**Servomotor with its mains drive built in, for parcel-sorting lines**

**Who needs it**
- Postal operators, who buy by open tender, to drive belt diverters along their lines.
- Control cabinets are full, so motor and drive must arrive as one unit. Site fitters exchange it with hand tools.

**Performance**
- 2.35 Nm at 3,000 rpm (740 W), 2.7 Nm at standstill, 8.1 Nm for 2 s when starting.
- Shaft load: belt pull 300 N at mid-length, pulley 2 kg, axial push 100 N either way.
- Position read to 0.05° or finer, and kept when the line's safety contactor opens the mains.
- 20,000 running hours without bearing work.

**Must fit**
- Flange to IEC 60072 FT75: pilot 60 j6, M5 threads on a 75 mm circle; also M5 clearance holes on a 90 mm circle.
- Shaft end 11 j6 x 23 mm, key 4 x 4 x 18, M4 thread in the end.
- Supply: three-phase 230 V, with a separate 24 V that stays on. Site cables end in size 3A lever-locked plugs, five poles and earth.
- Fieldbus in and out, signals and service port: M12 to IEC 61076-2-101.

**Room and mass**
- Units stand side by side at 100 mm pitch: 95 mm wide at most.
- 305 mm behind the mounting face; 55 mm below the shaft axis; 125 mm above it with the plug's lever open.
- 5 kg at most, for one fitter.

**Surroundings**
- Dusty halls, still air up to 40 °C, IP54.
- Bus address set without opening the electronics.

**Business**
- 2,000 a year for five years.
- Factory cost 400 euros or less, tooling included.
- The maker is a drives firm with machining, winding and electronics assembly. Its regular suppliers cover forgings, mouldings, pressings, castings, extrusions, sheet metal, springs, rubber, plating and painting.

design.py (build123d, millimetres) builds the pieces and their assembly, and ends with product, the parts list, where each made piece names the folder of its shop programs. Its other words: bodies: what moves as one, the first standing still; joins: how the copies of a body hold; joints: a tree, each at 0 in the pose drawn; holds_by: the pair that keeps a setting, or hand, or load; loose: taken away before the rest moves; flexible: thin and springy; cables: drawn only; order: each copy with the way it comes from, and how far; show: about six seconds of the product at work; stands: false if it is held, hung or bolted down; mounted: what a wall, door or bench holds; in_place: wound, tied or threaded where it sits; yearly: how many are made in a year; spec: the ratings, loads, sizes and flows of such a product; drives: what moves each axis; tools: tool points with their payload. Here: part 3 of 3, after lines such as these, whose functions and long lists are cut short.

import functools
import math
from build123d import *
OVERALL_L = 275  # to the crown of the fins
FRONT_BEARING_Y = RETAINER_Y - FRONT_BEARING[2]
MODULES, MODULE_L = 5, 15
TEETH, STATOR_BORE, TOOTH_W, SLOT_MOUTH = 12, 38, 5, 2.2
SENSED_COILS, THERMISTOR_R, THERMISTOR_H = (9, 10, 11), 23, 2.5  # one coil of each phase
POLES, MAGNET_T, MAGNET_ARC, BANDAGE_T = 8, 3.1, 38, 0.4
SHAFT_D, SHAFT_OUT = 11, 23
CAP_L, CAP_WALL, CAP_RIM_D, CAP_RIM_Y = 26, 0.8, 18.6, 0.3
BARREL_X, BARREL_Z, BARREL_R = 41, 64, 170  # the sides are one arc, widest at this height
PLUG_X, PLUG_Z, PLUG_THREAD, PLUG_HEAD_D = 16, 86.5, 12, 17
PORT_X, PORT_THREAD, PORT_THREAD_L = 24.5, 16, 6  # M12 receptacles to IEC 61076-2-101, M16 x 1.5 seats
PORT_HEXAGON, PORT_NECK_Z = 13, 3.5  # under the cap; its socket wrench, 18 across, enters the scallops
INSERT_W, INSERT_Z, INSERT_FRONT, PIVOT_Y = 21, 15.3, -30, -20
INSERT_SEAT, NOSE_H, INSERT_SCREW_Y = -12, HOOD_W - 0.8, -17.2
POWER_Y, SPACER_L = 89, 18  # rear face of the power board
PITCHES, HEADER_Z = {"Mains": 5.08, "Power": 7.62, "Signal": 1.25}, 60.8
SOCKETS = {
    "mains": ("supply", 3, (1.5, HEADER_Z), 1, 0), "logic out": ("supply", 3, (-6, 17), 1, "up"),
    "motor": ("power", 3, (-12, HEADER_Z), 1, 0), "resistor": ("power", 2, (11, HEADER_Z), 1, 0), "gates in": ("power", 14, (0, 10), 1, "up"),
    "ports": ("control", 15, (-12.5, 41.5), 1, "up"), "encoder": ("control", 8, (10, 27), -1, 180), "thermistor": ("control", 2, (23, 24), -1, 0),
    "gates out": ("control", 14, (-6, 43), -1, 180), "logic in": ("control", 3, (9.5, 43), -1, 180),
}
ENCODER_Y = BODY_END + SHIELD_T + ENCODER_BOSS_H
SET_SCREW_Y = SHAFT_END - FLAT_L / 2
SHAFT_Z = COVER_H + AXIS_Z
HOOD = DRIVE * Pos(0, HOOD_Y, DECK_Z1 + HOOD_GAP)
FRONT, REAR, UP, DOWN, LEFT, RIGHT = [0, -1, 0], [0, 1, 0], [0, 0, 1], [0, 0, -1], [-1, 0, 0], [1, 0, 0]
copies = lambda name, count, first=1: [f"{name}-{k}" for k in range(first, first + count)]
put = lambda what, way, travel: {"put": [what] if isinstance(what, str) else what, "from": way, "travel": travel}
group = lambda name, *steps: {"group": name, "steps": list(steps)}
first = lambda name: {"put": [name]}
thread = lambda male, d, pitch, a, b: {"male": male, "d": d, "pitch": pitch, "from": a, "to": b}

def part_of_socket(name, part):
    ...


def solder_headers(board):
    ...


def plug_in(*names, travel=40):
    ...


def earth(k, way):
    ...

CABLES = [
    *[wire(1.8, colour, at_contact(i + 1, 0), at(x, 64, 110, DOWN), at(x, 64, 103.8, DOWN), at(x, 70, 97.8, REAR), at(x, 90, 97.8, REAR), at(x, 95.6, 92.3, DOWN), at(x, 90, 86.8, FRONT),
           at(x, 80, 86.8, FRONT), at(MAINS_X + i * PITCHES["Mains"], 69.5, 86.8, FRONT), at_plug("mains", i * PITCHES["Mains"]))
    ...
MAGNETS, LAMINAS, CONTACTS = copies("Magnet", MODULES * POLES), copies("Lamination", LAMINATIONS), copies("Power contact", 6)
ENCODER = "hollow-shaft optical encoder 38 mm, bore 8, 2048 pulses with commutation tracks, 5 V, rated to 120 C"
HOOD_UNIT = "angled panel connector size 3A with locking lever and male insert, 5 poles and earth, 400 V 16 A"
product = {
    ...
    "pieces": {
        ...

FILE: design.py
        "End insulator": {"folder": "end_insulator", "material": "PPS-GF40", "finish": "#e6e0cc plastic"},  # class F, like the rest of the winding's insulation
        "Slot wedge": {"folder": "slot_wedge", "material": "PPS-GF40", "finish": "#b98a4a plastic"},
        "Rotor core": {"folder": "rotor_core", "material": "steel C45", "finish": "steel"},
        "Balance ring": {"folder": "balance_ring", "material": "aluminium 6061-T6", "finish": "aluminium"},
        "Bearing retainer": {"folder": "bearing_retainer", "material": "structural steel S355", "finish": "zinc steel"},
        "Housing gasket": {"folder": "housing_gasket", "material": "foam", "finish": "black rubber"},  # closed-cell EPDM, as are the next two
        "Deck gasket": {"folder": "deck_gasket", "material": "foam", "finish": "black rubber"},
        "Cover gasket": {"folder": "cover_gasket", "material": "foam", "finish": "black rubber"},
        "Thermal pad": {"folder": "thermal_pad", "material": "rubber", "finish": "grey rubber"},  # self-adhesive acrylic rubber; this pad and the next are filled to conduct heat
        "Gap pad": {"folder": "gap_pad", "material": "silicone", "finish": "grey rubber"},
        "Heat plate": {"folder": "heat_plate", "material": "aluminium 1050-H14", "finish": "aluminium"},
        "Badge": {"folder": "badge", "material": "aluminium 5052-H32", "finish": "aluminium"},
        "Warning label": {"folder": "warning_label", "material": "PET", "finish": "#f0503c plastic"},
        "Power board": {"folder": "power_board", "material": "FR4", "finish": "green"},
        "Supply board": {"folder": "supply_board", "material": "FR4", "finish": "green"},
        "Control board": {"folder": "control_board", "material": "FR4", "finish": "green"},
        "Coil": {"bought": "enamelled copper wire 0.56 class H, 58 turns", "material": "copper", "finish": "copper", "grams": 24},
        "Slot liner": {"bought": "folded slot insulation, aramid and polyester 0.25 x 81", "material": "PET", "finish": "#efe6c8 plastic", "grams": 0.7},
        "Thermistor": {"bought": "PTC winding thermistor 140 C, bead of a triplet to DIN 44082, beads and leads double-sleeved for reinforced insulation, 4 kV", "finish": "blue plastic"},
        "Magnet": {"bought": "NdFeB arc magnet N38SH, R18.1 x R15 x 15, 38 degrees", "finish": "nickel", "grams": 3.8},  # magnetised on the rotor, north and south in turn
        "Bandage": {"bought": "resin-impregnated glass banding tape 0.2 x 15", "finish": "#d8cf9a plastic", "grams": 6},
        "Key": {"bought": "parallel key DIN 6885 A 4 x 4 x 18", "material": "steel C45", "finish": "steel"},
        "Circlip": {"bought": "circlip DIN 471 15 x 1", "material": "spring steel", "finish": "blackened steel", "flexible": True},
        "Wave spring": {"bought": "wave spring washer 31.4 x 26 x 0.35, free height 2.5", "material": "spring steel", "finish": "blackened steel", "flexible": True},
        "Front bearing inner ring": {"bought": "BEARING 6202"},  # ordered as 6202-2RS C3
        "Front bearing outer ring": {"bought": "BEARING 6202"},
        "Rear bearing inner ring": {"bought": "BEARING 6201"},  # ordered as 6201-2RS C3
        "Rear bearing outer ring": {"bought": "BEARING 6201"},
        "Front O-ring": {"bought": "ORING 63x1.5", "material": "rubber FKM"},
        "Rear O-ring": {"bought": "ORING 66x1.5", "material": "rubber FKM"},
        "Grommet": {"bought": "grommet, hole 8.5, panel 6, bore 6.5", "material": "silicone", "finish": "black rubber"},
        "Sensor grommet": {"bought": "grommet, hole 5, panel 6, bore 3", "material": "silicone", "finish": "black rubber"},
        "Encoder body": {"bought": ENCODER, "finish": "dark grey plastic", "grams": 35},
        "Encoder hub": {"bought": ENCODER, "finish": "brass", "grams": 15, "threads": [thread(False, 3, 0.5, [0, 8, SET_SCREW_Y - ENCODER_Y], [0, 4, SET_SCREW_Y - ENCODER_Y])]},
        "Power module": {"bought": "IGBT power module STGIPS20C60-H with over-current shutdown, 600 V 20 A, 14 W loss", "finish": "black plastic", "grams": 14},
        "Braking resistor": {"bought": "flat metal-clad PTC braking resistor 100 ohm 25 W, self-limiting at 170 C", "finish": "aluminium", "grams": 12},
        "Bridge rectifier": {"bought": "three-phase bridge rectifier GUO40-12NO1, 1200 V 40 A", "finish": "black plastic", "grams": 8},
        "Inrush limiter": {"bought": "PTC inrush current limiter 50 ohm 400 V, 100 J, disc 12", "finish": "black plastic", "grams": 2},
        "Link capacitor": {"bought": "electrolytic capacitor 220 uF 400 V, 22 x 45, high-ripple type, 1.8 A at 300 Hz and 105 C, 2.7 A at 85 C", "finish": "#1b2f66 plastic", "grams": 26},
        "Address switch": {"bought": "rotary code switch, 16 positions, right angle", "finish": "blue plastic", "grams": 1},
        "Spacer": {"bought": "hexagon spacer M3 x 18, male and female", "material": "brass C360", "finish": "nickel",
                   "threads": [thread(True, 3, 0.5, [0, 0, 0], [0, 0, -6]), thread(False, 3, 0.5, [0, 0, SPACER_L], [0, 0, SPACER_L - 7])]},
        **{f"{kind} {part} {n}P": {"bought": f"pluggable terminal {part}, pitch {PITCHES[kind]}, {n} poles, {volts} V 16 A", "material": "PA6", "finish": "#3d9a4f plastic", "grams": n * grams}
           for kind, n, volts in (("Mains", 3, 320), ("Power", 2, 630), ("Power", 3, 630)) for part, grams in (("header", 0.6), ("plug", 1.8))},
        **{f"Link {part}": {"bought": f"board stacking power {part}, pitch 5.08, 3 poles, 600 V 16 A", "material": "PPS-GF40", "finish": "black plastic", "grams": 1.5} for part in ("socket", "pins")},
        **{f"Signal {part} {n}P": {"bought": f"JST GH {part}, pitch 1.25, {n} poles", "material": "PA6", "finish": "#f1ead6 plastic"} for n in (2, 3, 8, 14, 15) for part in ("header", "plug")},
        "Earth ring terminal": {"bought": "ring terminal M4 for 1.5 mm2", "material": "copper", "finish": "tin"},
        "Earth tab": {"bought": "angled flat tab 6.3 x 0.8 to DIN 46244, for an M4 screw", "material": "brass C260", "finish": "tin"},
        "Earth receptacle": {"bought": "locking flag receptacle 6.3 for 1.5 mm2, 20 A", "material": "brass C260", "finish": "tin"},
        "Earth washer": {"bought": "serrated lock washer DIN 6798 A 4.3", "material": "spring steel", "finish": "zinc steel"},
        "M12 receptacle": {"bought": "M12 panel receptacle, front mounting in M16 x 1.5, hexagon 13", "material": "brass C360", "finish": "nickel", "grams": 13,
                           "threads": [thread(True, PORT_THREAD, 1.5, [0, 0, 0], [0, 0, -PORT_THREAD_L]), thread(True, 12, 1, [0, 0, PORT_NECK_Z], [0, 0, PORT_NECK_Z + 9])]},
        "Receptacle gasket": {"bought": "flat gasket for M16 panel receptacles, 16 x 18.6 x 0.6", "material": "rubber NBR", "finish": "black rubber"},
        "M12 cap": {"bought": "screw cap for M12 connectors", "material": "PA6", "finish": "#ffe81a plastic", "threads": [thread(False, 12, 1, [0, 0, 0], [0, 0, 9])]},
        "Slotted plug": {"bought": "slotted blanking plug M12 x 1.5", "material": "PA6", "finish": "#1c1a1f plastic", "threads": [thread(True, PLUG_THREAD, 1.5, [0, 0, 0], [0, 0, -6.5])]},
        "Plug gasket": {"bought": "flat gasket for M12 plugs, 12 x 15 x 1", "material": "rubber NBR", "finish": "black rubber"},
        "Power hood": {"bought": HOOD_UNIT, "material": "zinc", "finish": "#2a282d paint", "grams": 42},
        "Locking lever": {"bought": HOOD_UNIT, "material": "stainless steel 304", "finish": "stainless steel", "grams": 9},
        "Hood gasket": {"bought": "flange gasket for size 3A housings", "material": "rubber NBR", "finish": "black rubber"},
        "Power insert": {"bought": HOOD_UNIT, "material": "PC V0", "finish": "#c9c9c0 plastic",
                         "threads": [thread(False, 3, 0.5, [0, -INSERT_W / 2, INSERT_SEAT - INSERT_SCREW_Y], [0, 4.6 - INSERT_W / 2, INSERT_SEAT - INSERT_SCREW_Y])]},
        "Power contact": {"bought": HOOD_UNIT, "material": "brass C360", "finish": "silver"},
        **dict.fromkeys(("Sealing washer", "Shield screw seal", "Deck screw seal"), {"bought": "sealing ring DIN 7603 A 4.5 x 7 x 1", "material": "aluminium 1050-H14", "finish": "aluminium"}),
        "Insert screw": {"bought": "ISO7045 M3x5", "finish": "zinc steel"},  # sold with the connector: it seals, and earths the hood through the insert's metal lug
        # Screws without a lock washer or lock nut go in with thread locker
        "Encoder set screw": {"bought": "ISO4026 M3x4"},
        "Housing screw": {"bought": "ISO7045 M3x14", "finish": "blackened steel"},
        "Deck screw": {"bought": "ISO4762 M4x10", "finish": "blackened steel"},
        **{name: {"bought": size, "finish": "zinc steel"} for name, size in (
            ("Flange screw", "ISO4762 M4x16"), ("Shield screw", "ISO4762 M4x16"), ("Tie screw", "ISO4762 M4x100"), ("Earth screw", "ISO4762 M4x8"), ("Bond screw", "ISO4762 M4x8"),
            ("Rectifier screw", "ISO4762 M3x12"), ("Rectifier nut", "ISO10511 M3"),
            ("Retainer screw", "ISO4762 M3x8 with thread lock"), ("Module screw", "ISO4762 M3x12"), ("Hood screw", "ISO7045 M3x8"), ("Encoder screw", "ISO7045 M3x6"),
            ("Supply board screw", "ISO7045 M3x6"), ("Control board screw", "ISO7045 M3x6"), ("Resistor screw", "ISO7045 M3x6"), ("Cover screw", "ISO7045 M3x6"))},
    },
    "bodies": {
        "frame": ["Motor body-1"],
        "rotor": ["Shaft-1", "Key-1", "Rotor core-1", *copies("Balance ring", 2), *MAGNETS, "Bandage-1", "Front bearing inner ring-1",
                  "Rear bearing inner ring-1", "Circlip-1", "Encoder hub-1", "Encoder set screw-1"],
        "lever": ["Locking lever-1"],
        "cap": ["Shaft cap-1"],
    },
    "joins": [
        *[[a, b, "glue"] for a, b in zip(LAMINAS, LAMINAS[1:])],
        *[[a, "Motor body-1", "press"] for a in LAMINAS],  # the bonded stack is shrunk in as one, with retaining compound
        ["End insulator-1", LAMINAS[0], "glue"], ["End insulator-2", LAMINAS[-1], "glue"],
        *[[coil, liner, "glue"] for coil, liner in zip(copies("Coil", TEETH), copies("Slot liner", TEETH))],  # impregnating resin holds every coil to both its liners and both insulators
        *[[coil, "End insulator-2", "glue"] for coil in copies("Coil", TEETH)],
        *[[wedge, liner, "glue"] for wedge, liner in zip(copies("Slot wedge", TEETH), copies("Slot liner", TEETH))],
        *[[bead, f"Coil-{k}", "glue"] for bead, k in zip(copies("Thermistor", 3), SENSED_COILS)],
        *[[a, "Shaft-1", "press"] for a in ("Rotor core-1", *copies("Balance ring", 2))],  # shrunk on warm
        *[[a, "Shaft-1", "press"] for a in ("Front bearing inner ring-1", "Rear bearing inner ring-1")],  # seats k6
        ["Key-1", "Shaft-1", "press"],
        *[[a, "Rotor core-1", "glue"] for a in (*MAGNETS, *copies("Balance ring", 2))],
        ["Bandage-1", MAGNETS[0], "glue"],  # it cures onto all the magnets
        *[[a, "Heat plate-1", "glue"] for a in copies("Gap pad", 2)],
        ["Thermal pad-1", "Power module-1", "glue"],
        ["Housing gasket-1", "Rear shield-1", "glue"], ["Deck gasket-1", "Connector deck-1", "glue"], ["Cover gasket-1", "Bottom cover-1", "glue"],
        ["Badge-1", "Drive housing-1", "glue"], ["Warning label-1", "Motor body-1", "glue"],
        *[[a, "Power board-1", "solder"] for a in ("Power module-1", "Link socket-1")],
        *[[a, "Supply board-1", "solder"] for a in ("Bridge rectifier-1", "Inrush limiter-1", "Link pins-1", *copies("Link capacitor", 2))],  # a bead of silicone steadies the capacitors
        *[[a, "Control board-1", "solder"] for a in copies("Address switch", 2)],
        *[[part_of_socket(name, "header"), f"{s[0].capitalize()} board-1", "solder"] for name, s in SOCKETS.items()],
        *[[part_of_socket(name, "plug"), part_of_socket(name, "header"), "press"] for name in SOCKETS],
        *[[receptacle, tab, "press"] for receptacle, tab in zip(copies("Earth receptacle", 2), copies("Earth tab", 2))],
    ],
    "joints": [
        {"name": "shaft", "type": "hinge", "on": "frame", "moves": "rotor", "at": [0, FRONT_BEARING_Y, SHAFT_Z], "axis": [0, 1, 0]},
        {"name": "latch", "type": "hinge", "on": "frame", "moves": "lever", "at": list((HOOD * Pos(0, PIVOT_Y, INSERT_Z)).position), "axis": [-1, 0, 0], "range": [0, 70], "holds_by": "hand"},  # it locks on the machine's cable plug
        {"name": "cap", "type": "slide", "on": "rotor", "moves": "cap", "axis": FRONT, "range": [0, 2 * CAP_L], "loose": True},  # for transport; it sticks on the shaft and is pulled off before use
    ],
    "drives": [{"joint": "shaft", "by": ["Coil-1", "Magnet-1"], "rated": 2.35, "peak": 8.1, "speed": 18000, "brake": False}],  # all the coils act on all the magnets
    "tools": [{"on": "Shaft-1", "at": [0, -SHAFT_OUT / 2, SHAFT_Z], "payload_kg": 2}],  # a pulley or coupling; estimated
    "cables": CABLES,
    "order": [
        first("Motor body-1"),
        group("stator", first(LAMINAS[0]), *[put(a, REAR, 5) for a in LAMINAS[1:]], put("End insulator-1", FRONT, 10), put("End insulator-2", REAR, 10),
              put(copies("Slot liner", TEETH), REAR, 90), {"put": copies("Coil", TEETH), "in_place": "wound"},
              put(copies("Slot wedge", TEETH), REAR, 95), put(copies("Thermistor", 3), REAR, 10)),
        put("@stator", REAR, 120),
        group("flange", first("Front flange-1"), put("Front O-ring-1", REAR, 10)),
        group("rotor", first("Shaft-1"), put("Balance ring-1", REAR, 145), put("Rotor core-1", REAR, 140),
              *[put(copies("Magnet", POLES, 1 + POLES * row), REAR, 140) for row in range(MODULES)], put("Balance ring-2", REAR, 65),
              {"put": ["Bandage-1"], "in_place": "wound"}, put(["Rear bearing inner ring-1", "Rear bearing outer ring-1"], REAR, 45),
              put("Bearing retainer-1", FRONT, 45), put(["Front bearing inner ring-1", "Front bearing outer ring-1"], FRONT, 45), put("Circlip-1", FRONT, 30),
              put("@flange", FRONT, 45), put(copies("Retainer screw", 3), REAR, 165)),
        put("@rotor", FRONT, 170),
        put(copies("Flange screw", 4), FRONT, 25),
        group("shield", first("Rear shield-1"), put("Rear O-ring-1", FRONT, 15), put("Wave spring-1", FRONT, 15), put(["Grommet-1", "Sensor grommet-1"], REAR, 25)),
        put("@shield", REAR, 45),
        put(copies("Shield screw seal", 4), REAR, 30), put(copies("Shield screw", 4), REAR, 40),
        put(["Encoder body-1", "Encoder hub-1"], REAR, 30), put(copies("Encoder screw", 2), REAR, 35), put("Encoder set screw-1", UP, 40),  # the drive learns the poles' angle on its first run
        *earth(3, REAR),
        put("Housing gasket-1", REAR, 35),
        group("power board", first("Power board-1"), *solder_headers("power"), put("Link socket-1", FRONT, 15), put("Power module-1", REAR, 15), put("Thermal pad-1", REAR, 5)),
        group("rectifier", first("Bridge rectifier-1"), put("Heat plate-1", UP, 20), put("Rectifier screw-1", DOWN, 20), put("Rectifier nut-1", UP, 10),
              put("Gap pad-1", RIGHT, 5), put("Gap pad-2", LEFT, 5)),
        group("supply board", first("Supply board-1"), *solder_headers("supply"), put("Link pins-1", REAR, 10), put(["Inrush limiter-1", *copies("Link capacitor", 2)], FRONT, 15),
              put("@rectifier", FRONT, 50)),
        group("drive", first("Drive housing-1"), put("@power board", FRONT, 120), put(copies("Module screw", 2), FRONT, 125),
              put(copies("Spacer", 4), FRONT, 115), put("@supply board", FRONT, 105), put(copies("Supply board screw", 4), FRONT, 95),
              put("Braking resistor-1", UP, 30), put(copies("Resistor screw", 2), UP, 30), *plug_in("resistor"), *earth(1, UP), *earth(2, UP)),
        put("@drive", REAR, 45),
        *[{"put": [f"Housing screw-{k}"], "path": [[0, -20, 0], [i * 20, 0, 0]]} for k, i in ((1, -1), (2, 1))],
        put(copies("Sealing washer", 2), REAR, 30), put(copies("Tie screw", 2), REAR, 130),
        *earth(4, UP), *plug_in("motor"),
        group("control board", first("Control board-1"), *solder_headers("control"), put(copies("Address switch", 2), UP, 10), *plug_in("gates out", "logic in", "encoder", "thermistor", travel=5)),

        put("@control board", UP, 30), put(copies("Control board screw", 4), UP, 30),
        *[{"put": [part_of_socket(name, "plug")], "path": [[0, -4, 0], [0, 0, -35]]} for name in ("logic out", "gates in")],
        group("cover", first("Bottom cover-1"), put("Cover gasket-1", UP, 5)),
        put("@cover", DOWN, 15), put(copies("Cover screw", 4), DOWN, 15),
        group("connector", {"put": ["Power hood-1", "Power insert-1", *CONTACTS, "Locking lever-1"]}, put("Insert screw-1", DOWN, 15)),
        group("deck", first("Connector deck-1"), put(copies("Receptacle gasket", 4), UP, 5), put(copies("M12 receptacle", 4), UP, 15), put("Hood gasket-1", UP, 15),
              put("@connector", UP, 20), put(copies("Hood screw", 2), UP, 40), *earth(5, DOWN), put("Deck gasket-1", DOWN, 15)),
        put(copies("Earth receptacle", 2), UP, 25), *plug_in("mains", "ports"),  # these hang on the leads of the deck, which stands beside
        put("@deck", UP, 15),
        put(copies("Deck screw seal", 2), UP, 15), put(copies("Deck screw", 3), UP, 30),
        put(copies("Plug gasket", 2), FRONT, 15), put(copies("Slotted plug", 2), FRONT, 15), put(copies("M12 cap", 4), UP, 15),
        put("Key-1", UP, 10), put("Shaft cap-1", FRONT, 30), put("Badge-1", RIGHT, 10), put("Warning label-1", UP, 10),
    ],
    "show": [
        {"move": {"cap": 2 * CAP_L}, "seconds": 0.6}, {"move": {"latch": 65}, "seconds": 0.6}, {"move": {"latch": 0}, "seconds": 0.6},
        {"move": {"shaft": 90}, "seconds": 0.6}, {"move": {"shaft": 180}, "seconds": 0.6}, {"move": {"shaft": -180}, "seconds": 1.2},
        {"move": {"shaft": 1080}, "seconds": 2, "steady": True},
    ],
    "stands": False, "mounted": ["Front flange-1"],
    "spec": {
        "size": [2 * BARREL_X, OVERALL_L + CAP_L, None], "grams": 4200, "volts": 230, "ip": 54,
        "watts": 740,  # at the shaft; it draws about 850
        "mates": [["Front flange-1", "PCD 90"], ["Front flange-1", "PCD 75"]],
        "loads": [{"on": "Shaft-1", "newtons": 300, "way": [0, 0, -1], "at": [0, -SHAFT_OUT / 2, SHAFT_Z]}, {"joint": "shaft", "newton_metres": 8.1}],
    },
}
